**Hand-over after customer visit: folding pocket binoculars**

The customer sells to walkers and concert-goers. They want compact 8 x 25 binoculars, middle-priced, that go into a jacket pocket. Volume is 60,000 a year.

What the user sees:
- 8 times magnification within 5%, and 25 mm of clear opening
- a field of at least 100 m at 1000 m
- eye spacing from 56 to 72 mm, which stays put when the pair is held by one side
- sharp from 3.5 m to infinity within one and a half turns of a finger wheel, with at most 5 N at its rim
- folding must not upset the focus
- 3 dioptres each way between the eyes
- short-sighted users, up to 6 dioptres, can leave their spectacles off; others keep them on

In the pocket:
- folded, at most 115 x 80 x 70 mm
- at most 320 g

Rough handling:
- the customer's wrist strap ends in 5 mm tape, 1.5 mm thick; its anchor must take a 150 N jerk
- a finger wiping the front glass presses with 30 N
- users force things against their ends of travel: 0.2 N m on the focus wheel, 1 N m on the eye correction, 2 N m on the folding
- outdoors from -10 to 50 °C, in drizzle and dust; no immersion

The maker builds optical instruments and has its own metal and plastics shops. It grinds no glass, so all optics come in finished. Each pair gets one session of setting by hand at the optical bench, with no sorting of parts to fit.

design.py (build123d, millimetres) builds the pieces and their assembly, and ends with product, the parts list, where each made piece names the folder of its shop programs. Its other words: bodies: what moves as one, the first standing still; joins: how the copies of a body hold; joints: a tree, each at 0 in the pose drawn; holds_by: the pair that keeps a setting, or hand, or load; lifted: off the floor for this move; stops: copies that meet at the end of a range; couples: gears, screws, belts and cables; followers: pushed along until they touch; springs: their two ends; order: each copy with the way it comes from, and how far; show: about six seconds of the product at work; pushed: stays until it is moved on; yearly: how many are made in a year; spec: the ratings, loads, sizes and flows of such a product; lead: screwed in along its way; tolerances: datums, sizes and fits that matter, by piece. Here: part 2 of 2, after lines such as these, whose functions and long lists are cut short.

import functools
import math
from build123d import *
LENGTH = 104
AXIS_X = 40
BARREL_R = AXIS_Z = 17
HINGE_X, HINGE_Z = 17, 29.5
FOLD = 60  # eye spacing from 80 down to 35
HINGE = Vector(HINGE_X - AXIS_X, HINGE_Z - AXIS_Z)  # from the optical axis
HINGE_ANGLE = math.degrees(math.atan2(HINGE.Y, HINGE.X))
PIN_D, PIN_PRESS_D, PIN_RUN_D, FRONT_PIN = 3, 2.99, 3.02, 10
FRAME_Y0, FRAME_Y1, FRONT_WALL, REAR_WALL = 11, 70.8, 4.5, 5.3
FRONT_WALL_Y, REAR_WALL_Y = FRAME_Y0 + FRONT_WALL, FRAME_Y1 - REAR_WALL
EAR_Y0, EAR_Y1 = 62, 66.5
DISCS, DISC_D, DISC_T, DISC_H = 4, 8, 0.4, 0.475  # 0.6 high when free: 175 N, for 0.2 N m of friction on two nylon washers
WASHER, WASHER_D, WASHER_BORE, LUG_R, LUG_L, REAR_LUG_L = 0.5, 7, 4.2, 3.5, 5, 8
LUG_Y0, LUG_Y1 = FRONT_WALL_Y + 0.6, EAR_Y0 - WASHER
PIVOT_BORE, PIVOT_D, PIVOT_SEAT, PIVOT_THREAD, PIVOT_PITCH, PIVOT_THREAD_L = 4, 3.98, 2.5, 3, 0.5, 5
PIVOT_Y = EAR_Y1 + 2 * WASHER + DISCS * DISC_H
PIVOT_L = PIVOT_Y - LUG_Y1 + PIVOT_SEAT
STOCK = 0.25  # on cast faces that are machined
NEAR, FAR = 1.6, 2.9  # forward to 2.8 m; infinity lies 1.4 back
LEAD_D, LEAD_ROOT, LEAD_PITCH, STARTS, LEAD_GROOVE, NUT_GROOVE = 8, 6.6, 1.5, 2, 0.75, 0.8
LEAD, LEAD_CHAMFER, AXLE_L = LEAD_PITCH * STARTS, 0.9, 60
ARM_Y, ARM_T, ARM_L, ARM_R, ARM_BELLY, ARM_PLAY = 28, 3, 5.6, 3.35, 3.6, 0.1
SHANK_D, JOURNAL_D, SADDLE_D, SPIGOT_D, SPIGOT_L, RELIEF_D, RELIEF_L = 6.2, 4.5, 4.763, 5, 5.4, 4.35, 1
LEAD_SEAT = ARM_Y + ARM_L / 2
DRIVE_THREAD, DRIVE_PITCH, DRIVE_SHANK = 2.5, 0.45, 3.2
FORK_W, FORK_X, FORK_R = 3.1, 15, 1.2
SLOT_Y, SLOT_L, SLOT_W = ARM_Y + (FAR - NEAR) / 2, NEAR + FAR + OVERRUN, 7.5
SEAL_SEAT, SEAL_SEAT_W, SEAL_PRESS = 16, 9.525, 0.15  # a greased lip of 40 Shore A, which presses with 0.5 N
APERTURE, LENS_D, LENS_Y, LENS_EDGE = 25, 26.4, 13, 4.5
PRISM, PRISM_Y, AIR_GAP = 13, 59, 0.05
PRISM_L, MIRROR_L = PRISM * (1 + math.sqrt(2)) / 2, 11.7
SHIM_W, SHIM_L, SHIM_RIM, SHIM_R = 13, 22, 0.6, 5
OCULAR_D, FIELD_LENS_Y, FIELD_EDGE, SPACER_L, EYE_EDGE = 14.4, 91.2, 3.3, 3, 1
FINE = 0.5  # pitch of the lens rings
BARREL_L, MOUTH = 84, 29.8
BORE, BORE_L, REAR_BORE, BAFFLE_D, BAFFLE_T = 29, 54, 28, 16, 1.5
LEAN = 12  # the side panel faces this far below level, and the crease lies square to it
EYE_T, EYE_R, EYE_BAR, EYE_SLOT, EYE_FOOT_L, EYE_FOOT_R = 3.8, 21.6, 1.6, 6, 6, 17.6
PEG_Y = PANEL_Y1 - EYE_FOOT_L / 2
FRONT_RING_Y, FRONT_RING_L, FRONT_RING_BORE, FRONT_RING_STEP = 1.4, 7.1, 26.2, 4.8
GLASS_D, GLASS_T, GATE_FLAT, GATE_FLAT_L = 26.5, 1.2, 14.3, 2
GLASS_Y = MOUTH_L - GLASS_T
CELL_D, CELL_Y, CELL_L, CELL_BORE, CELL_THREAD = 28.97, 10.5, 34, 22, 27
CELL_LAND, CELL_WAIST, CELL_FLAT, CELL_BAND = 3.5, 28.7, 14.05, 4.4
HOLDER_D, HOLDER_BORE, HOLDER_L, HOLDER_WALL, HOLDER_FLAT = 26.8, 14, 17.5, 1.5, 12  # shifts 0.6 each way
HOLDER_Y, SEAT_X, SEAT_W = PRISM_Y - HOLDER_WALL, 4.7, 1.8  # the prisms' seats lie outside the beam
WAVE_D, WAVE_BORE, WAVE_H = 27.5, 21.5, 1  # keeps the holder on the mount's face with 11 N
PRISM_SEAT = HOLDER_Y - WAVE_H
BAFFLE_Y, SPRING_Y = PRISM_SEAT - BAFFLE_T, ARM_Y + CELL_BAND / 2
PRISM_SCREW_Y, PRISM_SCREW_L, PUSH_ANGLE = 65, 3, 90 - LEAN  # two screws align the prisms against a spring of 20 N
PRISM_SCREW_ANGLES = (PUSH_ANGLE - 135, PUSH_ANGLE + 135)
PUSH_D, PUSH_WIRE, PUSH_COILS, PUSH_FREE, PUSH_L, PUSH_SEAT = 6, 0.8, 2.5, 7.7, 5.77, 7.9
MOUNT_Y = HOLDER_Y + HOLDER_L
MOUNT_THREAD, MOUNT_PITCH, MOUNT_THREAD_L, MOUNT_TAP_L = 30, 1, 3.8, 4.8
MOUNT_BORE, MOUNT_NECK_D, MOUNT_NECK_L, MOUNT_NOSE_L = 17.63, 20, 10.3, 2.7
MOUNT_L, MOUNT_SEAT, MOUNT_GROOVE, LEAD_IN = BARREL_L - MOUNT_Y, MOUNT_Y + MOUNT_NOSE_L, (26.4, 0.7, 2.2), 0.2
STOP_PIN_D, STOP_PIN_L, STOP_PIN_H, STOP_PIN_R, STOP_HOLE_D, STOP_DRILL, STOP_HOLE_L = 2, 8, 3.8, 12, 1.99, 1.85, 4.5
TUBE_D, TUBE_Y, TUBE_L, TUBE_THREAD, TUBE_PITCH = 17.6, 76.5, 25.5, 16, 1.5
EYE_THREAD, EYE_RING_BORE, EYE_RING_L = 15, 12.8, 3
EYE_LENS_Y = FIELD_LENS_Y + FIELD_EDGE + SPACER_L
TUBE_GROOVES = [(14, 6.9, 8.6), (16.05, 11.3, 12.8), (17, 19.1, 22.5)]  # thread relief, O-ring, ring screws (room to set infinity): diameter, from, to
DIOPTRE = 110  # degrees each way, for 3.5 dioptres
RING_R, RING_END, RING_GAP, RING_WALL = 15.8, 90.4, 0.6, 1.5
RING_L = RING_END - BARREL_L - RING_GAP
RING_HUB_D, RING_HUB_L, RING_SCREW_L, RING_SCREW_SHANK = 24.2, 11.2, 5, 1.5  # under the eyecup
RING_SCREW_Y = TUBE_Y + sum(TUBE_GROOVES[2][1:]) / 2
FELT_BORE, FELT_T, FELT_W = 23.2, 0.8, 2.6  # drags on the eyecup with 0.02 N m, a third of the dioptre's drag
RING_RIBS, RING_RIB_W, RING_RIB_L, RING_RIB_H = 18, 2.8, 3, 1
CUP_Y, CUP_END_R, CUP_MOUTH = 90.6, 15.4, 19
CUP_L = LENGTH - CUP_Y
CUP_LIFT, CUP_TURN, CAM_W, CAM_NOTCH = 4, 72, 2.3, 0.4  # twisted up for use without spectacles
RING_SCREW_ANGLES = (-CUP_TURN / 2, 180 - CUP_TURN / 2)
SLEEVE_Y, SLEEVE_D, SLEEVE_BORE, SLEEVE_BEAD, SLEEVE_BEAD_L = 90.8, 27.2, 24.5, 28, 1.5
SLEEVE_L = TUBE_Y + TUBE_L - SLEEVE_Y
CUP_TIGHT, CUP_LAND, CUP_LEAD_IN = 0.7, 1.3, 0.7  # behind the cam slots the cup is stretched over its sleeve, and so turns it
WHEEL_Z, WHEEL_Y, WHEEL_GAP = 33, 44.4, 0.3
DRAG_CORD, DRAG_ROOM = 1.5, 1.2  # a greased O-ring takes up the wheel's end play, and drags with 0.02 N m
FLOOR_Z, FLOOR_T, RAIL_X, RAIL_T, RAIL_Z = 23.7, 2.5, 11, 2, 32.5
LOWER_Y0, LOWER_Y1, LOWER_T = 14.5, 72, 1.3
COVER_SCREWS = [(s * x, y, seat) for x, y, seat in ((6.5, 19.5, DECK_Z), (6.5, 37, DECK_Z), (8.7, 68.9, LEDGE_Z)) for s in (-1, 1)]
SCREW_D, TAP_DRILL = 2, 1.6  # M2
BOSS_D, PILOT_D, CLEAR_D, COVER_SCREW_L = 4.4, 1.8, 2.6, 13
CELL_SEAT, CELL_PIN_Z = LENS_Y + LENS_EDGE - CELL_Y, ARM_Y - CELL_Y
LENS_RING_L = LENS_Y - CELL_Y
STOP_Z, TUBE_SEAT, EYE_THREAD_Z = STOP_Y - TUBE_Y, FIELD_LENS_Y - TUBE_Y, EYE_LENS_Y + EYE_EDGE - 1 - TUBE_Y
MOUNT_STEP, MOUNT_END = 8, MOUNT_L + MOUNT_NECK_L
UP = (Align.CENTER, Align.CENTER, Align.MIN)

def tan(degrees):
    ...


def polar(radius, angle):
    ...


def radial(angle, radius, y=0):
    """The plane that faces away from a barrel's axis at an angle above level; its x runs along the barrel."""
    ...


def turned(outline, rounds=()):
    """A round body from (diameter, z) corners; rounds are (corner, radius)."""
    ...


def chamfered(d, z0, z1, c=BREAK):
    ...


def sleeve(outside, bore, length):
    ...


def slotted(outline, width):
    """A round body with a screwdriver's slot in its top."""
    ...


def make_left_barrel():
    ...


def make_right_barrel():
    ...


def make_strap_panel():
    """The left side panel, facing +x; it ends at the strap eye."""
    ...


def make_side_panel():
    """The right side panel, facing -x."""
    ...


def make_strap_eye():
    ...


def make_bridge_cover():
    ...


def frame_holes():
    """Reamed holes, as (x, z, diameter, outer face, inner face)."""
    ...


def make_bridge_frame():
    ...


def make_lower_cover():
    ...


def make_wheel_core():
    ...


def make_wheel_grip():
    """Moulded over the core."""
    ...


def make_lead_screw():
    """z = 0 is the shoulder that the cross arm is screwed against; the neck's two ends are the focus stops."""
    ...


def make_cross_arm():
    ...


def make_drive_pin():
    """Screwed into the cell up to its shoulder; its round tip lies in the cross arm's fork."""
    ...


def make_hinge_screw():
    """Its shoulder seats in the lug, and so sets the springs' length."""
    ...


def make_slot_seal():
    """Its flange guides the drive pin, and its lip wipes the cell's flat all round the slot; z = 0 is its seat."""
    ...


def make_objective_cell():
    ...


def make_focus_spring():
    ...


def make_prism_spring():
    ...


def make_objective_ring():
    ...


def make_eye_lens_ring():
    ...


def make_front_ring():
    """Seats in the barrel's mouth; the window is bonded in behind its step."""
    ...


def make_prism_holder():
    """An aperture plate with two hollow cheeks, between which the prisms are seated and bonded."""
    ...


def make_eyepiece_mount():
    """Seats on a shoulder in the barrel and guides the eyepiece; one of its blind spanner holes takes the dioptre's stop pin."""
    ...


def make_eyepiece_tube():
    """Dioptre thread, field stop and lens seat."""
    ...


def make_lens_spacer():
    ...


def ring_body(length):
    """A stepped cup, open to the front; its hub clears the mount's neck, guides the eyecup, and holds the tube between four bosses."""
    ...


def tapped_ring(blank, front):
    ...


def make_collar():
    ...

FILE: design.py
def dioptre_blank():
    body = ring_body(RING_L)
    with BuildPart() as rib:
        with BuildSketch():
            RectangleRounded(2 * RING_RIB_H, RING_RIB_W, 0.6)
        extrude(amount=RING_RIB_L, taper=2)
        fillet(rib.edges().group_by(Axis.Z)[-1], 0.4)
    with BuildPart() as ring:
        add(body)
        with PolarLocations(RING_R, RING_RIBS):
            add(rib.part)
        with BuildSketch():  # a curved rib whose ends meet the stop pin
            free = DIOPTRE + math.degrees(math.asin(STOP_PIN_D / 2 / STOP_PIN_R))
            Polygon((0, 0), polar(20, free - 90), (0, 20), polar(20, -free - 90), align=None)
            Circle(STOP_PIN_R + RING_WALL / 2, mode=Mode.INTERSECT)
            Circle(STOP_PIN_R - RING_WALL / 2, mode=Mode.SUBTRACT)
        extrude(amount=RING_L - 1, taper=-0.6)
    return ring.part


def make_dioptre_ring():
    return tapped_ring(dioptre_blank(), BARREL_L + RING_GAP)

def cam_planes():
    """One plane through the sleeve's axis for each cam slot, facing the slot's middle."""
    z = RING_SCREW_Y - SLEEVE_Y - CUP_LIFT / 2
    return [Plane((0, 0, z), x_dir=polar(1, 90 - a - CUP_TURN / 2), z_dir=polar(1, -a - CUP_TURN / 2)) for a in RING_SCREW_ANGLES]


def cam_slots():
    """Two ramps, each ending in a notch in which the raised cup rests past centre."""
    run = (SLEEVE_D + SLEEVE_BORE) / 4 * math.sin(math.radians(CUP_TURN / 2))
    with BuildPart() as slots:
        with BuildSketch(*[plane.offset(6) for plane in cam_planes()]):
            SlotCenterPoint((0, 0), (run, CUP_LIFT / 2), CAM_W)
            with Locations((0.25 - run, CAM_NOTCH - CUP_LIFT / 2)):
                SlotCenterToCenter(0.5, CAM_W)
        extrude(amount=10)
    return slots.part


def sleeve_core():
    return Cone(SLEEVE_BORE / 2, SLEEVE_BORE / 2 - SLEEVE_L * tan(0.6), SLEEVE_L, align=UP)


def make_eyecup_sleeve():
    """Its cam slots run on the plain ends of the ring screws."""
    bead, cuts = SLEEVE_L - SLEEVE_BEAD_L, [sleeve_core(), cam_slots()]
    body = turned([(0, 0), (SLEEVE_D, 0), (SLEEVE_D, bead), (SLEEVE_BEAD, bead), (SLEEVE_BEAD, bead + 0.6), (SLEEVE_D, SLEEVE_L), (0, SLEEVE_L)])
    with BuildPart() as cam:
        add(body)
        for cut in cuts:
            add(cut, mode=Mode.SUBTRACT)
    return cam.part


def make_eyecup():
    seat = SLEEVE_Y + SLEEVE_L - CUP_Y
    bead, bore, groove = seat - SLEEVE_BEAD_L, SLEEVE_D - CUP_TIGHT, SLEEVE_BEAD - CUP_TIGHT
    return turned([(2 * RING_R, 0), (2 * CUP_END_R, CUP_L), (CUP_MOUTH + 5, CUP_L), (CUP_MOUTH, seat + 0.5), (CUP_MOUTH, seat),
                   (bore, seat), (groove, bead + 0.6), (groove, bead), (bore, bead),  # groove for the bead
                   (bore, bead - CUP_LAND), (SLEEVE_D, bead - CUP_LAND - CUP_LEAD_IN), (SLEEVE_D, 0)],
                  [(0, 0.4), (1, 1.6)])


def lens(d, clear, edge, front, rear):
    """Bought glass with a flat rim; front and rear are the heights of its two faces. A doublet is one solid"""
    with BuildPart() as glass:
        with BuildSketch(Plane.XZ):
            with BuildLine():
                TangentArc((0, -front), (clear / 2, 0), tangent=(1, 0))
                Polyline((clear / 2, 0), (d / 2, 0), (d / 2, edge), (clear / 2, edge))
                TangentArc((0, edge + rear), (clear / 2, edge), tangent=(1, 0))
                Line((0, edge + rear), (0, -front))
            make_face()
        revolve(axis=Axis.Z)
    return glass.part


def make_objective_lens():
    return lens(LENS_D, APERTURE, LENS_EDGE, 1.5, 0.6)


def make_field_lens():
    return lens(OCULAR_D, EYE_RING_BORE, FIELD_EDGE, 0.1, 1.5)


def make_eye_lens():
    return lens(OCULAR_D, EYE_RING_BORE, EYE_EDGE, 1.2, 1.05)


def make_half_penta_prism(width=PRISM):
    with BuildPart() as prism:
        with BuildSketch(Plane.YZ):
            Polygon((PRISM / 2, 0), (PRISM / 2 - PRISM_L, PRISM_L), (-PRISM / 2 - MIRROR_L * tan(22.5), MIRROR_L), (-PRISM / 2, 0), align=None)
        extrude(amount=width / 2, both=True)
    return prism.part


def make_prism_shim():
    """A film frame that keeps the air gap between the prisms."""
    with BuildPart() as shim:
        with BuildSketch():
            RectangleRounded(SHIM_W, SHIM_L, 1)
            RectangleRounded(SHIM_W - 2 * SHIM_RIM, SHIM_L - 2 * SHIM_RIM, SHIM_R, mode=Mode.SUBTRACT)
        extrude(amount=AIR_GAP)
    return shim.part


def make_roof_prism():
    ridge = Plane((0, PRISM / 2, 0), x_dir=(1, 0, 0), z_dir=(0, tan(22.5), 1))
    with BuildPart() as prism:
        with BuildSketch(Plane.YZ):
            Polygon((PRISM / 2, 0), (PRISM, PRISM_L), (PRISM / 2 - PRISM_L, PRISM_L), align=None)
        extrude(amount=PRISM / 2, both=True)
        with BuildSketch(ridge):
            Polygon((0, 0), (-40, -40), (40, -40), align=None)
        extrude(amount=30, both=True, mode=Mode.INTERSECT)
    return prism.part


def dowel(d, length):
    return turned([(0, 0), *chamfered(d, 0, length, d / 10), (0, length)])


def pan_screw(d, length, head_d, head_h, point_d, point_l):
    body = turned([(0, -length), (point_d, -length), (d, point_l - length), (d, 0), (head_d, 0), (head_d, head_h), (0, head_h)], [(5, 0.8)])
    with BuildPart() as screw:
        add(body)
        with BuildSketch(Plane.XY.offset(head_h)):
            Rectangle(2, 0.5)
            Rectangle(0.5, 2)
        extrude(amount=-1, mode=Mode.SUBTRACT)
    return screw.part


def set_screw(length):
    body = turned([(0, -length), (1.5, -length), (2, 0.25 - length), (2, 0), (0, 0)])
    with BuildPart() as screw:
        add(body)
        with BuildSketch():
            RegularPolygon(0.45, 6, major_radius=False)
        extrude(amount=-0.8, mode=Mode.SUBTRACT)
    return screw.part


def shank_screw():
    return slotted([(0, -RING_SCREW_L), (1, -RING_SCREW_L), (SCREW_D, 0.5 - RING_SCREW_L), (SCREW_D, 0), (0, 0)], 0.3)


def along(x, y, z=AXIS_Z, angle=0):
    """Lays a round piece along the barrels, with its x turned above level by angle."""
    return Pos(x, y, z) * Rot(-90, 0, 0) * Rot(0, 0, -angle)


def sided(side, angle):
    """An angle of the left barrel, for either barrel."""
    return angle if side > 0 else 180 - angle


def on_barrel(side, angle, radius, y):
    return Pos(side * AXIS_X, 0, AXIS_Z) * radial(sided(side, angle), radius, y).location


if __name__ == "__main__":
    SIDES = (1, -1)
    disc = turned([(WASHER_BORE, -DISC_H / 2), (DISC_D, DISC_H / 2 - DISC_T), (DISC_D, DISC_H / 2), (WASHER_BORE, DISC_T - DISC_H / 2)])
    wave_spring = sleeve(WAVE_D, WAVE_BORE, WAVE_H)
    tapping_screw = pan_screw(2.2, COVER_SCREW_L, 4.2, 1.8, 0.4, 1.75)
    on_slope = Pos(0, (PRISM - PRISM_L) / 2, PRISM_L / 2) * Rot(-45, 0, 0)
    holder_r = HOLDER_D / 2 - (PRISM_SCREW_Y - HOLDER_Y) * tan(0.6)
    assembly = Compound(children=[
        Pos(0, 0, 0) * make_bridge_frame(),  # Bridge frame-1
        Pos(0, 0, 0) * make_bridge_cover(),  # Bridge cover-1
        Pos(0, 0, FLOOR_Z) * make_lower_cover(),  # Lower cover-1
        *[Pos(x, y, FLOOR_Z - LOWER_T) * Rot(180, 0, 0) * tapping_screw for x, y, _ in COVER_SCREWS],  # Cover screw
        Pos(AXIS_X, 0, AXIS_Z) * make_left_barrel(),  # Left barrel-1
        Pos(-AXIS_X, 0, AXIS_Z) * make_right_barrel(),  # Right barrel-1
        Pos(AXIS_X, 0, AXIS_Z) * Rot(0, LEAN, 0) * make_strap_panel(),  # Strap panel-1

        Pos(AXIS_X, 0, AXIS_Z) * Rot(0, LEAN, 0) * make_strap_eye(),  # Strap eye-1
        Pos(-AXIS_X, 0, AXIS_Z) * Rot(0, -LEAN, 0) * make_side_panel(),  # Side panel-1

        *[along(s * HINGE_X, FRAME_Y0, HINGE_Z) * dowel(PIN_D, FRONT_PIN) for s in SIDES],  # Front hinge pin
        *[along(s * HINGE_X, PIVOT_Y, HINGE_Z) * make_hinge_screw() for s in SIDES],  # Hinge screw
        *[along(s * HINGE_X, y, HINGE_Z) * sleeve(WASHER_D, WASHER_BORE, WASHER) for s in SIDES for y in (LUG_Y1, EAR_Y1)],  # Friction washer
        *[along(s * HINGE_X, EAR_Y1 + WASHER, HINGE_Z) * sleeve(DISC_D, 4.3, WASHER) for s in SIDES],  # Thrust washer
        *[along(s * HINGE_X, PIVOT_Y - (k + 0.5) * DISC_H, HINGE_Z) * Rot(180 * (k + 1), 0, 0) * disc for s in SIDES for k in range(DISCS)],  # Disc spring
        along(0, WHEEL_Y, WHEEL_Z) * make_wheel_core(),  # Wheel core-1
        along(0, WHEEL_Y, WHEEL_Z) * make_wheel_grip(),  # Wheel grip-1
        along(0, FRAME_Y1 - AXLE_L, WHEEL_Z) * dowel(PIN_D, AXLE_L),  # Wheel axle-1
        along(0, REAR_WALL_Y - DRAG_ROOM / 2, WHEEL_Z) * Torus((PIN_D + DRAG_CORD) / 2, DRAG_CORD / 2),  # Drag ring-1
        along(0, LEAD_SEAT, WHEEL_Z) * make_lead_screw(),  # Lead screw-1
        Pos(0, ARM_Y, WHEEL_Z) * Rot(90, 0, 0) * make_cross_arm(),  # Cross arm-1
        *[along(s * AXIS_X, CELL_Y, angle=sided(s, HINGE_ANGLE)) * make_objective_cell() for s in SIDES],  # Objective cell
        *[on_barrel(s, HINGE_ANGLE, CELL_FLAT, ARM_Y) * Rot(0, 0, 90) * make_drive_pin() for s in SIDES],  # Drive pin
        *[on_barrel(s, HINGE_ANGLE, SEAL_SEAT, SLOT_Y) * make_slot_seal() for s in SIDES],  # Slot seal
        *[along(s * AXIS_X, SPRING_Y) * make_focus_spring() for s in SIDES],  # Focus spring
        *[along(s * AXIS_X, LENS_Y) * make_objective_lens() for s in SIDES],  # Objective lens
        *[along(s * AXIS_X, LENS_Y, angle=-50) * Rot(180, 0, 0) * make_objective_ring() for s in SIDES],  # Objective ring
        *[along(s * AXIS_X, FRONT_RING_Y) * make_front_ring() for s in SIDES],  # Front ring
        *[along(s * AXIS_X, GLASS_Y) * Cylinder(GLASS_D / 2, GLASS_T, align=UP) for s in SIDES],  # Window
        *[along(s * AXIS_X, PRISM_SEAT) * wave_spring for s in SIDES],  # Wave spring
        *[along(s * AXIS_X, HOLDER_Y, angle=sided(s, PUSH_ANGLE)) * make_prism_holder() for s in SIDES],  # Prism holder
        *[on_barrel(s, PUSH_ANGLE, PUSH_SEAT, PRISM_SCREW_Y) * make_prism_spring() for s in SIDES],  # Prism spring
        *[along(s * AXIS_X, PRISM_Y, angle=sided(s, PUSH_ANGLE)) * make_half_penta_prism() for s in SIDES],  # Half-penta prism
        *[along(s * AXIS_X, PRISM_Y, angle=sided(s, PUSH_ANGLE)) * on_slope * make_prism_shim() for s in SIDES],  # Prism shim
        *[along(s * AXIS_X, PRISM_Y + AIR_GAP * math.sqrt(2), angle=sided(s, PUSH_ANGLE)) * make_roof_prism() for s in SIDES],  # Roof prism
        *[on_barrel(s, a, holder_r + PRISM_SCREW_L, PRISM_SCREW_Y) * set_screw(PRISM_SCREW_L) for s in SIDES for a in PRISM_SCREW_ANGLES],  # Prism screw
        *[along(s * AXIS_X, MOUNT_Y) * make_eyepiece_mount() for s in SIDES],  # Eyepiece mount
        *[along(s * AXIS_X, MOUNT_Y + sum(MOUNT_GROOVE[1:]) / 2) * Torus(13.5, 0.5) for s in SIDES],  # Mount O-ring
        *[along(s * AXIS_X, TUBE_Y) * make_eyepiece_tube() for s in SIDES],  # Eyepiece tube
        *[along(s * AXIS_X, TUBE_Y + sum(TUBE_GROOVES[1][1:]) / 2) * Torus(8.5, 0.5) for s in SIDES],  # O-ring
        *[along(s * AXIS_X, FIELD_LENS_Y) * make_field_lens() for s in SIDES],  # Field lens
        *[along(s * AXIS_X, FIELD_LENS_Y + FIELD_EDGE) * make_lens_spacer() for s in SIDES],  # Lens spacer
        *[along(s * AXIS_X, EYE_LENS_Y) * make_eye_lens() for s in SIDES],  # Eye lens
        *[along(s * AXIS_X, EYE_LENS_Y + EYE_EDGE) * make_eye_lens_ring() for s in SIDES],  # Eye lens ring
        along(AXIS_X, BARREL_L) * make_collar(),  # Collar-1
        along(-AXIS_X, BARREL_L + RING_GAP) * make_dioptre_ring(),  # Dioptre ring-1
        along(-AXIS_X, BARREL_L + STOP_PIN_H - STOP_PIN_L, AXIS_Z + STOP_PIN_R) * dowel(STOP_PIN_D, STOP_PIN_L),  # Stop pin-1
        *[on_barrel(s, sided(s, a), TUBE_GROOVES[2][0] / 2 + RING_SCREW_L, RING_SCREW_Y) * shank_screw() for s in SIDES for a in RING_SCREW_ANGLES],  # Ring screw
        *[along(s * AXIS_X, RING_END + RING_HUB_L - FELT_W) * sleeve(FELT_BORE + 2 * FELT_T, FELT_BORE, FELT_W) for s in SIDES],  # Eyecup felt
        *[along(s * AXIS_X, SLEEVE_Y) * make_eyecup_sleeve() for s in SIDES],  # Eyecup sleeve
        *[along(s * AXIS_X, CUP_Y) * make_eyecup() for s in SIDES],  # Eyecup
    ])

FRONT, REAR, ABOVE, BELOW = [0, -1, 0], [0, 1, 0], [0, 0, 1], [0, 0, -1]
STAINLESS = {"finish": "stainless steel"}
ALLOY, BLACK, RED, COATED = "aluminium 6061-T6", "black anodised", "#9a0527 paint", "#3a4068 glass"


def made(name, material, finish, *threads, **more):
    return {name: {"folder": name.lower().replace(" ", "_"), "material": material, "finish": finish, "threads": list(threads), **more}}


def thread(male, d, pitch, start, end):
    start, end = ([0, 0, p] if isinstance(p, (int, float)) else list(p) for p in (start, end))
    return {"male": male, "d": d, "pitch": pitch, "from": start, "to": end}


def bought(name, material, finish, grams, **more):
    return {"bought": name, "material": material, "finish": finish, "grams": grams, **more}


def glass(name, grams, finish="clear"):
    return bought(name, "glass", finish, grams)


def put(copies, way=None, travel=30):
    return {"put": [copies] if isinstance(copies, str) else copies, **({"from": list(way), "travel": travel} if way else {})}


def copies(n, *names):
    return [f"{name}-{n}" for name in names]


def outward(side, angle):
    return list(radial(sided(side, angle), 0).z_dir)


def fit(at, d, size, **more):
    return {"at": at, "d": d, "size": size, "ra": 0.8, **more}


def barrel_tolerances(side):
    """From the objective's bore and the front lug; the prism screws take out what is left."""
    x, z = side * HINGE.X, HINGE.Y
    return {"datums": [[0, 40, -BORE / 2], [x, LUG_Y0, z + 2.5], [x, LUG_Y0 + 2, z + PIN_RUN_D / 2]],
            "features": [fit([0, 40, 0], BORE, "H7"), fit([0, PRISM_Y, 0], REAR_BORE, "H8", position=0.08, ra=1.6),
                         fit([x, LUG_Y0 + 2, z], PIN_RUN_D, "H7", position=0.08), fit([x, LUG_Y1 - 1, z], PIVOT_BORE, "H7", position=0.08),
                         {"at": [x, LUG_Y1, z + 2.8], "place": 0.05}]}


def numbered(name, n, each):
    """The copies on side n."""
    return [f"{name}-{each * (n - 1) + k + 1}" for k in range(each)]


def barrel_order(n, side, barrel):
    """Objective, prisms and eyepiece go into one barrel."""
    return [
        {"group": f"objective {n}", "steps": [put(f"Objective cell-{n}"), put(f"Objective lens-{n}", FRONT), put(f"Objective ring-{n}", FRONT)]},
        {"group": f"window {n}", "steps": [put(f"Front ring-{n}"), put(f"Window-{n}", REAR)]},
        {"group": f"prisms {n}", "steps": [put(f"Prism holder-{n}"), *[put(c, REAR) for c in copies(n, "Half-penta prism", "Prism shim", "Roof prism")],
                                           put(f"Prism spring-{n}", outward(side, PUSH_ANGLE))]},
        {"group": f"mount {n}", "steps": [put(f"Eyepiece mount-{n}"), put(f"Mount O-ring-{n}", FRONT), *([put("Stop pin-1", REAR)] if side < 0 else [])]},
        {"group": f"eyepiece {n}", "steps": [put(f"Eyepiece tube-{n}"), put(f"O-ring-{n}", FRONT),
                                             *[put(c, REAR) for c in copies(n, "Field lens", "Lens spacer", "Eye lens", "Eye lens ring")]]},
        {"group": f"barrel {n}", "steps": [
            put(barrel), put(f"Wave spring-{n}", REAR), *[put(c, outward(side, -LEAN)) for c in ON_FLANK[side]],
            put(f"Focus spring-{n}", FRONT, 60), put(f"@objective {n}", FRONT, 50),
            *[put(c, outward(side, HINGE_ANGLE)) for c in copies(n, "Slot seal", "Drive pin")], put(f"@window {n}", FRONT),
            *[put(f"@{group} {n}", REAR) for group in ("prisms", "mount", "eyepiece")],
            *[put(c, outward(side, a)) for c, a in zip(numbered("Prism screw", n, 2), PRISM_SCREW_ANGLES)]]},
        {"group": f"hinge screw {n}", "steps": [put(f"Hinge screw-{n}"), *[put(c, FRONT) for c in numbered("Disc spring", n, DISCS)],
                                                put(f"Thrust washer-{n}", FRONT), put(f"Friction washer-{2 * n}", FRONT)]}]


def barrel_body(n, side, barrel):
    return [barrel, *ON_FLANK[side], *numbered("Prism screw", n, 2), *numbered("Disc spring", n, DISCS), *copies(n, *IN_BARREL)]


BARRELS = [(1, 1, "Left barrel-1"), (2, -1, "Right barrel-1")]
HANDS = [(1, 1, "left"), (2, -1, "right")]
ON_FLANK = {1: ["Strap eye-1", "Strap panel-1"], -1: ["Side panel-1"]}
IN_BARREL = ("Front ring", "Window", "Slot seal", "Focus spring", "Wave spring", "Prism holder", "Prism spring", "Half-penta prism", "Prism shim",
             "Roof prism", "Eyepiece mount", "Mount O-ring", "Hinge screw", "Thrust washer")
IN_CELL = ("Objective cell", "Objective lens", "Objective ring", "Drive pin")
IN_EYEPIECE = ("Eyepiece tube", "O-ring", "Field lens", "Lens spacer", "Eye lens", "Eye lens ring", "Eyecup felt")
BARREL_THREAD = thread(False, MOUNT_THREAD, MOUNT_PITCH, (0, BARREL_L, 0), (0, BARREL_L - MOUNT_TAP_L, 0))
LUG_THREAD = {s: thread(False, PIVOT_THREAD, PIVOT_PITCH, *[(s * HINGE.X, LUG_Y1 - y, HINGE.Y) for y in (PIVOT_SEAT, REAR_LUG_L - STOCK)]) for s in (1, -1)}

product = {
    "name": "Compact 8 x 25 roof-prism binoculars",
    "yearly": 60000,
    "pieces": {
        # Matt black inside, but bare where the cell slides and in the threads
        **made("Left barrel", "aluminium A380", RED, BARREL_THREAD, LUG_THREAD[1], inside="black paint"),
        **made("Right barrel", "aluminium A380", RED, BARREL_THREAD, LUG_THREAD[-1], inside="black paint"),
        **made("Bridge frame", "aluminium A380", "black paint"),
        **made("Bridge cover", "ABS", "#26231f plastic"),
        **made("Lower cover", "ABS", "black plastic"),
        **made("Strap panel", "ABS", "#303034 plastic"),
        **made("Strap eye", "zinc", "#26231f paint", set=True),
        **made("Side panel", "ABS", "#303034 plastic"),
        **made("Wheel core", "acetal (POM)", "black plastic"),
        **made("Wheel grip", "TPE", "#363434 rubber"),
        **made("Lead screw", "brass C360", "brass", thread(True, SPIGOT_D, FINE, -SPIGOT_L, -RELIEF_L)),
        **made("Cross arm", "zinc", "nickel", thread(False, SPIGOT_D, FINE, -ARM_L / 2, ARM_L / 2)),
        **made("Drive pin", "stainless steel 304", "stainless steel", thread(True, DRIVE_THREAD, DRIVE_PITCH, -DRIVE_SHANK, -DRIVE_PITCH)),
        **made("Hinge screw", "stainless steel 304", "stainless steel", thread(True, PIVOT_THREAD, PIVOT_PITCH, -PIVOT_L - PIVOT_THREAD_L, -PIVOT_L - PIVOT_PITCH)),
        **made("Focus spring", "stainless steel 304", "blackened steel"),
        **made("Prism spring", "stainless steel 304", "stainless steel"),
        **made("Slot seal", "silicone", "black rubber"),
        **made("Objective cell", ALLOY, BLACK, thread(False, CELL_THREAD, FINE, 0, LENS_RING_L + 1)),
        **made("Objective ring", ALLOY, BLACK, thread(True, CELL_THREAD, FINE, 0, LENS_RING_L)),
        **made("Front ring", "ABS", "black plastic"),
        **made("Prism holder", "PPS-GF40", "black plastic"),
        **made("Prism shim", "PET", "black plastic"),
        **made("Eyepiece mount", ALLOY, BLACK, thread(True, MOUNT_THREAD, MOUNT_PITCH, MOUNT_L - MOUNT_THREAD_L, MOUNT_L),
               thread(False, TUBE_THREAD, TUBE_PITCH, 0, MOUNT_STEP)),
        **made("Eyepiece tube", ALLOY, BLACK, thread(True, TUBE_THREAD, TUBE_PITCH, 0, TUBE_GROOVES[0][1]), thread(False, EYE_THREAD, FINE, EYE_THREAD_Z, TUBE_L)),
        **made("Lens spacer", ALLOY, BLACK),
        **made("Eye lens ring", ALLOY, BLACK, thread(True, EYE_THREAD, FINE, 0, EYE_RING_L)),
        **made("Collar", "ASA", "#363434 plastic"),
        **made("Dioptre ring", "ASA", "#363434 plastic"),
        **made("Eyecup sleeve", "acetal (POM)", "black plastic"),
        **made("Eyecup", "rubber EPDM", "#3c3a39 rubber"),
        "Window": glass(f"plane optical window {GLASS_D} x {GLASS_T}, coated", 1.7, COATED),
        "Objective lens": glass("coated achromatic doublet lens 26.4 mm, f 90", 8.5, COATED),
        "Half-penta prism": glass("half-penta prism 13 mm, BaK4, mirrored base", 5),
        "Roof prism": glass("Schmidt roof prism 13 mm, BaK4", 5),
        "Field lens": glass("achromatic doublet lens 14.4 mm, f 27", 2),
        "Eye lens": glass("biconvex lens 14.4 mm, f 18.7", 0.8),
        "Front hinge pin": bought(f"hardened dowel pin ISO 8734, {PIN_D} m6 x {FRONT_PIN}", "stainless steel 420", "stainless steel", 0.55),
        "Wheel axle": bought(f"hardened and ground shaft, {PIN_D} m6 x {AXLE_L}", "stainless steel 420", "stainless steel", 3.3),
        "Stop pin": {"bought": f"ISO2338 {STOP_PIN_D}x{STOP_PIN_L}", **STAINLESS},
        "Friction washer": bought(f"washer of nylon, {WASHER_BORE} x {WASHER_D} x {WASHER}", "PA6", "black plastic", 0.02),
        "Thrust washer": bought("small washer ISO 7092, size 4", "stainless steel 304", "stainless steel", 0.14),
        "Disc spring": bought(f"disc spring DIN 2093 A, {DISC_D} x {WASHER_BORE} x {DISC_T}", "stainless spring steel 301", "stainless steel", 0.11),
        "Wave spring": bought(f"wave spring washer {WAVE_D} x {WAVE_BORE} x 0.2, 1.8 high when free", "stainless spring steel 301", "stainless steel", 0.35),
        "Drag ring": {"bought": f"ORING {PIN_D}x{DRAG_CORD}"},
        "Eyecup felt": bought(f"self-adhesive felt tape {FELT_W} x {FELT_T}", "felt", "black felt", 0.04),
        "Cover screw": {"bought": f"TAPPING 2.2x{COVER_SCREW_L}", **STAINLESS},
        "Prism screw": {"bought": f"ISO4026 M2x{PRISM_SCREW_L}", **STAINLESS},
        "Ring screw": bought(f"slotted headless screw with shank ISO 2342, M2 x {RING_SCREW_L}", "stainless steel 304", "stainless steel", 0.1,
                             threads=[thread(True, SCREW_D, 0.4, -RING_SCREW_SHANK, -RING_SCREW_L)]),
        "O-ring": {"bought": "ORING 16x1"},
        "Mount O-ring": {"bought": "ORING 26x1"},
    },
    "bodies": {
        "bridge": ["Bridge frame-1"],
        "left barrel": [*barrel_body(*BARRELS[0]), "Collar-1", *numbered("Ring screw", 1, 2), *copies(1, *IN_EYEPIECE)],
        "right barrel": [*barrel_body(*BARRELS[1]), "Stop pin-1"],
        "wheel": ["Wheel core-1", "Wheel grip-1"],
        "arm": ["Lead screw-1", "Cross arm-1"],
        "left cell": copies(1, *IN_CELL),
        "right cell": copies(2, *IN_CELL),
        "right eyepiece": ["Dioptre ring-1", *numbered("Ring screw", 2, 2), *copies(2, *IN_EYEPIECE)],
        "left cup": copies(1, "Eyecup sleeve", "Eyecup"),
        "right cup": copies(2, "Eyecup sleeve", "Eyecup"),
    },
    "joins": [
        *[[pin, "Bridge frame-1", "press"] for pin in ("Front hinge pin-1", "Front hinge pin-2", "Wheel axle-1")],
        ["Stop pin-1", "Eyepiece mount-2", "press"],
        ["Wheel grip-1", "Wheel core-1", "overmould"],
        ["Strap eye-1", "Left barrel-1", "stake"],
        ["Strap panel-1", "Left barrel-1", "glue"],
        ["Side panel-1", "Right barrel-1", "glue"],
        ["Collar-1", "Left barrel-1", "glue"],
        ["Collar-1", "Eyepiece tube-1", "glue"],
        ["Dioptre ring-1", "Eyepiece tube-2", "glue"],  # once its screws hold it at zero
        *[[c, f"Prism holder-{n}", "glue"] for n in (1, 2) for c in copies(n, "Half-penta prism", "Roof prism")],
        *[[f"Prism shim-{n}", f"Half-penta prism-{n}", "glue"] for n in (1, 2)],
        ["Eyecup felt-1", "Collar-1", "glue"],
        ["Eyecup felt-2", "Dioptre ring-1", "glue"],
        *[[f"Eyecup-{n}", f"Eyecup sleeve-{n}", "snap"] for n in (1, 2)],
        # These are bedded in elastic sealant
        ["Strap eye-1", "Left barrel-1", "glue"],
        *[[c, barrel, "glue"] for n, _, barrel in BARRELS for c in copies(n, "Front ring", "Slot seal")],
        *[[*copies(n, pane, seat), "glue"] for n in (1, 2) for pane, seat in (("Window", "Front ring"), ("Eye lens", "Eyepiece tube"))],
        # These are screwed, and locked and sealed with a lacquer that spares plastics
        ["Cross arm-1", "Lead screw-1", "glue"],
        *[[c, barrel, "glue"] for n, _, barrel in BARRELS for c in (*copies(n, "Eyepiece mount", "Hinge screw"), *numbered("Prism screw", n, 2))],
        *[[*copies(n, screw, seat), "glue"] for n in (1, 2)
          for screw, seat in (("Objective ring", "Objective cell"), ("Drive pin", "Objective cell"), ("Eye lens ring", "Eyepiece tube"))],
        *[[c, ring, "glue"] for n, ring in ((1, "Collar-1"), (2, "Dioptre ring-1")) for c in numbered("Ring screw", n, 2)],
    ],

    "joints": [
        {"name": "left fold", "type": "hinge", "on": "bridge", "moves": "left barrel", "at": [HINGE_X, LUG_Y0, HINGE_Z], "axis": REAR,
         "range": [0, FOLD], "holds_by": ["Friction washer-2", "Thrust washer-1"], "lifted": True},
        {"name": "right fold", "type": "hinge", "on": "bridge", "moves": "right barrel", "at": [-HINGE_X, LUG_Y0, HINGE_Z], "axis": FRONT,
         "range": [0, FOLD], "holds_by": ["Friction washer-4", "Thrust washer-2"], "lifted": True},
        {"name": "focus wheel", "type": "hinge", "on": "bridge", "moves": "wheel", "at": [0, REAR_WALL_Y, WHEEL_Z], "axis": REAR,
         "range": [-360 * FAR / LEAD, 360 * NEAR / LEAD], "holds_by": ["Drag ring-1", "Wheel core-1"]},
        {"name": "focus", "type": "slide", "on": "bridge", "moves": "arm", "at": [0, ARM_Y, WHEEL_Z], "axis": FRONT, "range": [-FAR, NEAR]},
        {"name": "left objective", "type": "slide", "on": "left barrel", "moves": "left cell", "at": [AXIS_X, ARM_Y, AXIS_Z], "axis": FRONT, "range": [-FAR, NEAR]},
        {"name": "right objective", "type": "slide", "on": "right barrel", "moves": "right cell", "at": [-AXIS_X, ARM_Y, AXIS_Z], "axis": FRONT, "range": [-FAR, NEAR]},
        {"name": "dioptre", "type": "screw", "on": "right barrel", "moves": "right eyepiece", "at": [-AXIS_X, BARREL_L, AXIS_Z], "axis": REAR,
         "pitch": TUBE_PITCH, "range": [-DIOPTRE, DIOPTRE], "holds_by": ["O-ring-2", "Eyepiece mount-2"]},
        *[{"name": f"{hand} eyecup", "type": "screw", "on": on, "moves": f"{hand} cup", "at": [side * AXIS_X, RING_SCREW_Y, AXIS_Z], "axis": REAR,
           "pitch": CUP_LIFT * 360 / CUP_TURN, "range": [0, CUP_TURN], "holds_by": copies(n, "Eyecup felt", "Eyecup sleeve")}
          for (n, side, hand), on in zip(HANDS, ("left barrel", "right eyepiece"))],
    ],
    "stops": [
        *[{"joint": joint, "at": at, "between": [barrel, "Bridge frame-1"]} for joint, barrel in (("left fold", "Left barrel-1"), ("right fold", "Right barrel-1")) for at in (0, FOLD)],
        *[{"joint": "focus", "at": at, "between": ["Lead screw-1", "Bridge frame-1"]} for at in (-FAR, NEAR)],
        *[{"joint": "dioptre", "at": at, "between": ["Dioptre ring-1", "Stop pin-1"]} for at in (-DIOPTRE, DIOPTRE)],
        *[{"joint": f"{hand} eyecup", "at": at, "between": [f"Eyecup sleeve-{n}", f"Ring screw-{2 * n}"]} for n, _, hand in HANDS for at in (0, CUP_TURN)],
    ],
    "springs": [
        *[{"copy": f"Focus spring-{n}", "from": [f"{hand} cell", [side * AXIS_X, SPRING_Y, AXIS_Z]],
           "to": [f"{hand} barrel", [side * AXIS_X, BAFFLE_Y, AXIS_Z]]} for n, side, hand in HANDS],
        *[{"copy": f"Prism spring-{n}", **{end: [f"{hand} barrel", list(on_barrel(side, PUSH_ANGLE, r, PRISM_SCREW_Y).position)]
                                           for end, r in (("from", PUSH_SEAT), ("to", PUSH_SEAT + PUSH_L))}} for n, side, hand in HANDS],
    ],
    "couples": [{"follows": "focus", "drive": "focus wheel", "ratio": LEAD / 360, "starts": STARTS, "between": ["Lead screw-1", "Wheel core-1"]}],
    "followers": [{"joint": f"{hand} objective", "between": [f"Drive pin-{n}", "Cross arm-1"], "pushed": True} for n, _, hand in HANDS],
    "order": [
        *[step for barrel in BARRELS for step in barrel_order(*barrel)],
        {"group": "focus drive", "steps": [put("Wheel core-1"), put("Wheel grip-1", REAR),  # the grip is moulded in place
                                           {**put("Lead screw-1", FRONT, 12), "lead": LEAD, "at": [0, WHEEL_Y, WHEEL_Z]},
                                           put("Cross arm-1", FRONT), put("Drag ring-1", REAR)]},
        put("Bridge frame-1"), put("@focus drive", ABOVE), put("Wheel axle-1", FRONT, AXLE_L + 5),
        *[put(f"@barrel {n}", outward(side, HINGE_ANGLE + 180)) for n, side, _ in BARRELS],
        put(["Friction washer-1", "Friction washer-3"], ABOVE), put("@hinge screw 1", REAR), put("@hinge screw 2", REAR),
        put(["Front hinge pin-1", "Front hinge pin-2"], FRONT),  # then both sides are set to infinity and aligned
        put(["Collar-1", "Dioptre ring-1"], REAR), put(["Eyecup felt-1", "Eyecup felt-2"], REAR), put(["Eyecup sleeve-1", "Eyecup sleeve-2"], REAR),
        *[put(c, outward(1, a), 10) for n in (1, 2) for c, a in zip(numbered("Ring screw", n, 2), RING_SCREW_ANGLES)],
        put(["Eyecup-1", "Eyecup-2"], REAR),
        put("Bridge cover-1", ABOVE), put("Lower cover-1", BELOW),
        put([f"Cover screw-{n + 1}" for n in range(len(COVER_SCREWS))], BELOW),
    ],
    "show": [
        {"move": {"left fold": FOLD, "right fold": FOLD}, "seconds": 1.2},
        {"move": {"left fold": 26, "right fold": 26, "left eyecup": CUP_TURN, "right eyecup": CUP_TURN}, "seconds": 1},
        {"move": {"focus wheel": -340}, "seconds": 1.5},
        {"move": {"dioptre": DIOPTRE}, "seconds": 1},
        {"move": {"focus wheel": 0, "dioptre": 0, "left fold": 0, "right fold": 0, "left eyecup": 0, "right eyecup": 0}, "seconds": 1.5},
    ],
    "tolerances": {
        "Left barrel": barrel_tolerances(1),
        "Right barrel": barrel_tolerances(-1),
        "Bridge frame": {
            "datums": [[0, 30, FLOOR_Z], [HINGE_X, EAR_Y0, HINGE_Z + 3], [0, REAR_WALL_Y + 2, WHEEL_Z - PIN_PRESS_D / 2]],
            "features": [*[fit([x, (y0 + y1) / 2, z], d, "H6" if d == PIN_PRESS_D else "H7", position=0.08) for x, z, d, y0, y1 in frame_holes()],
                         {"at": [HINGE_X, EAR_Y1, HINGE_Z + 3], "place": 0.03}, {"at": [4, WHEEL_Y, HINGE_Z], "place": 0.03}]},
        "Hinge screw": {"datums": [[0, PIVOT_D / 2, -PIVOT_L / 2], [0, DISC_D / 2 - 1, 0]], "features": [fit([0, 0, -PIVOT_L / 2], PIVOT_D, "h6")]},
        "Lead screw": {"general": "ISO 2768-fH", "datums": [[0, PIN_RUN_D / 2, 3], [0, SHANK_D / 2 - 0.3, 0]], "features": [fit([0, 0, 3], PIN_RUN_D, "H7")]},
        "Cross arm": {"datums": [[HINGE_X, HINGE_Z - WHEEL_Z, FORK_W / 2]], "features": [{"at": [-HINGE_X, HINGE_Z - WHEEL_Z, FORK_W / 2], "place": 0.06}]},
        "Objective cell": {"general": "ISO 2768-fH", "datums": [[0, CELL_D / 2, 2], [0, APERTURE / 2 + 0.3, CELL_SEAT]],
                           "features": [*[fit([0, CELL_D / 2, z], CELL_D, "h7") for z in (2, CELL_L - 2)],
                                        fit([0, 0, CELL_SEAT - 1], CELL_THREAD - FINE, "H8", position=0.06, ra=1.6)]},
        "Prism holder": {"datums": [[0.8 - HOLDER_D / 2, 0, HOLDER_L]],
                         "features": [{"at": [SEAT_X + 1, -PRISM / 2 - 3 * tan(22.5), HOLDER_WALL + 3], "place": 0.06},
                                      {"at": [PRISM / 2 - 0.5, PRISM / 2 - 0.5, HOLDER_WALL], "place": 0.08}]},
        "Eyepiece mount": {"general": "ISO 2768-fH", "datums": [[0, MOUNT_BORE / 2, MOUNT_L + 1], [0, REAR_BORE / 2 + 0.3, MOUNT_NOSE_L]],
                           "features": [fit([0, 0, MOUNT_L + 1], MOUNT_BORE, "H7"), fit([0, -STOP_PIN_R, MOUNT_L - 2], STOP_HOLE_D, "H6"),
                                        fit([0, 0, MOUNT_GROOVE[1] + 0.7], MOUNT_GROOVE[0], "h9", ra=1.6)]},
        "Eyepiece tube": {"general": "ISO 2768-fH", "datums": [[0, TUBE_D / 2, TUBE_SEAT + 2], [0, EYE_RING_BORE / 2 + 0.4, TUBE_SEAT]],
                          "features": [fit([0, 0, TUBE_SEAT], TUBE_D, "h7"), fit([0, 0, TUBE_GROOVES[1][1] + 0.7], TUBE_GROOVES[1][0], "h8", ra=1.6),
                                       fit([0, 0, TUBE_SEAT + 2], EYE_THREAD - FINE, "H8", position=0.03, ra=1.6)]},
    },
    "spec": {
        "size": [119, LENGTH, 41], "grams": 320, "use": "held, outdoor", "celsius": [-10, 50],
        "work": [{"drive": "focus wheel", "by": "finger", "out": "focus", "travel": NEAR + FAR, "newtons": 5}],
        "loads": [{"on": "Strap eye-1", "newtons": 150, "way": REAR, "at": list(on_barrel(1, -LEAN, EYE_R - EYE_BAR / 2, PEG_Y).position)},  # a fall on the strap
                  {"on": "Window-1", "newtons": 30, "way": REAR, "at": [AXIS_X, GLASS_Y, AXIS_Z]},  # a finger wipes the glass
                  {"joint": "focus wheel", "newton_metres": 0.2}, {"joint": "dioptre", "newton_metres": 1},  # forced against their stops
                  {"joint": "left fold", "newton_metres": 2}, {"joint": "right fold", "newton_metres": 2}],
    },
}
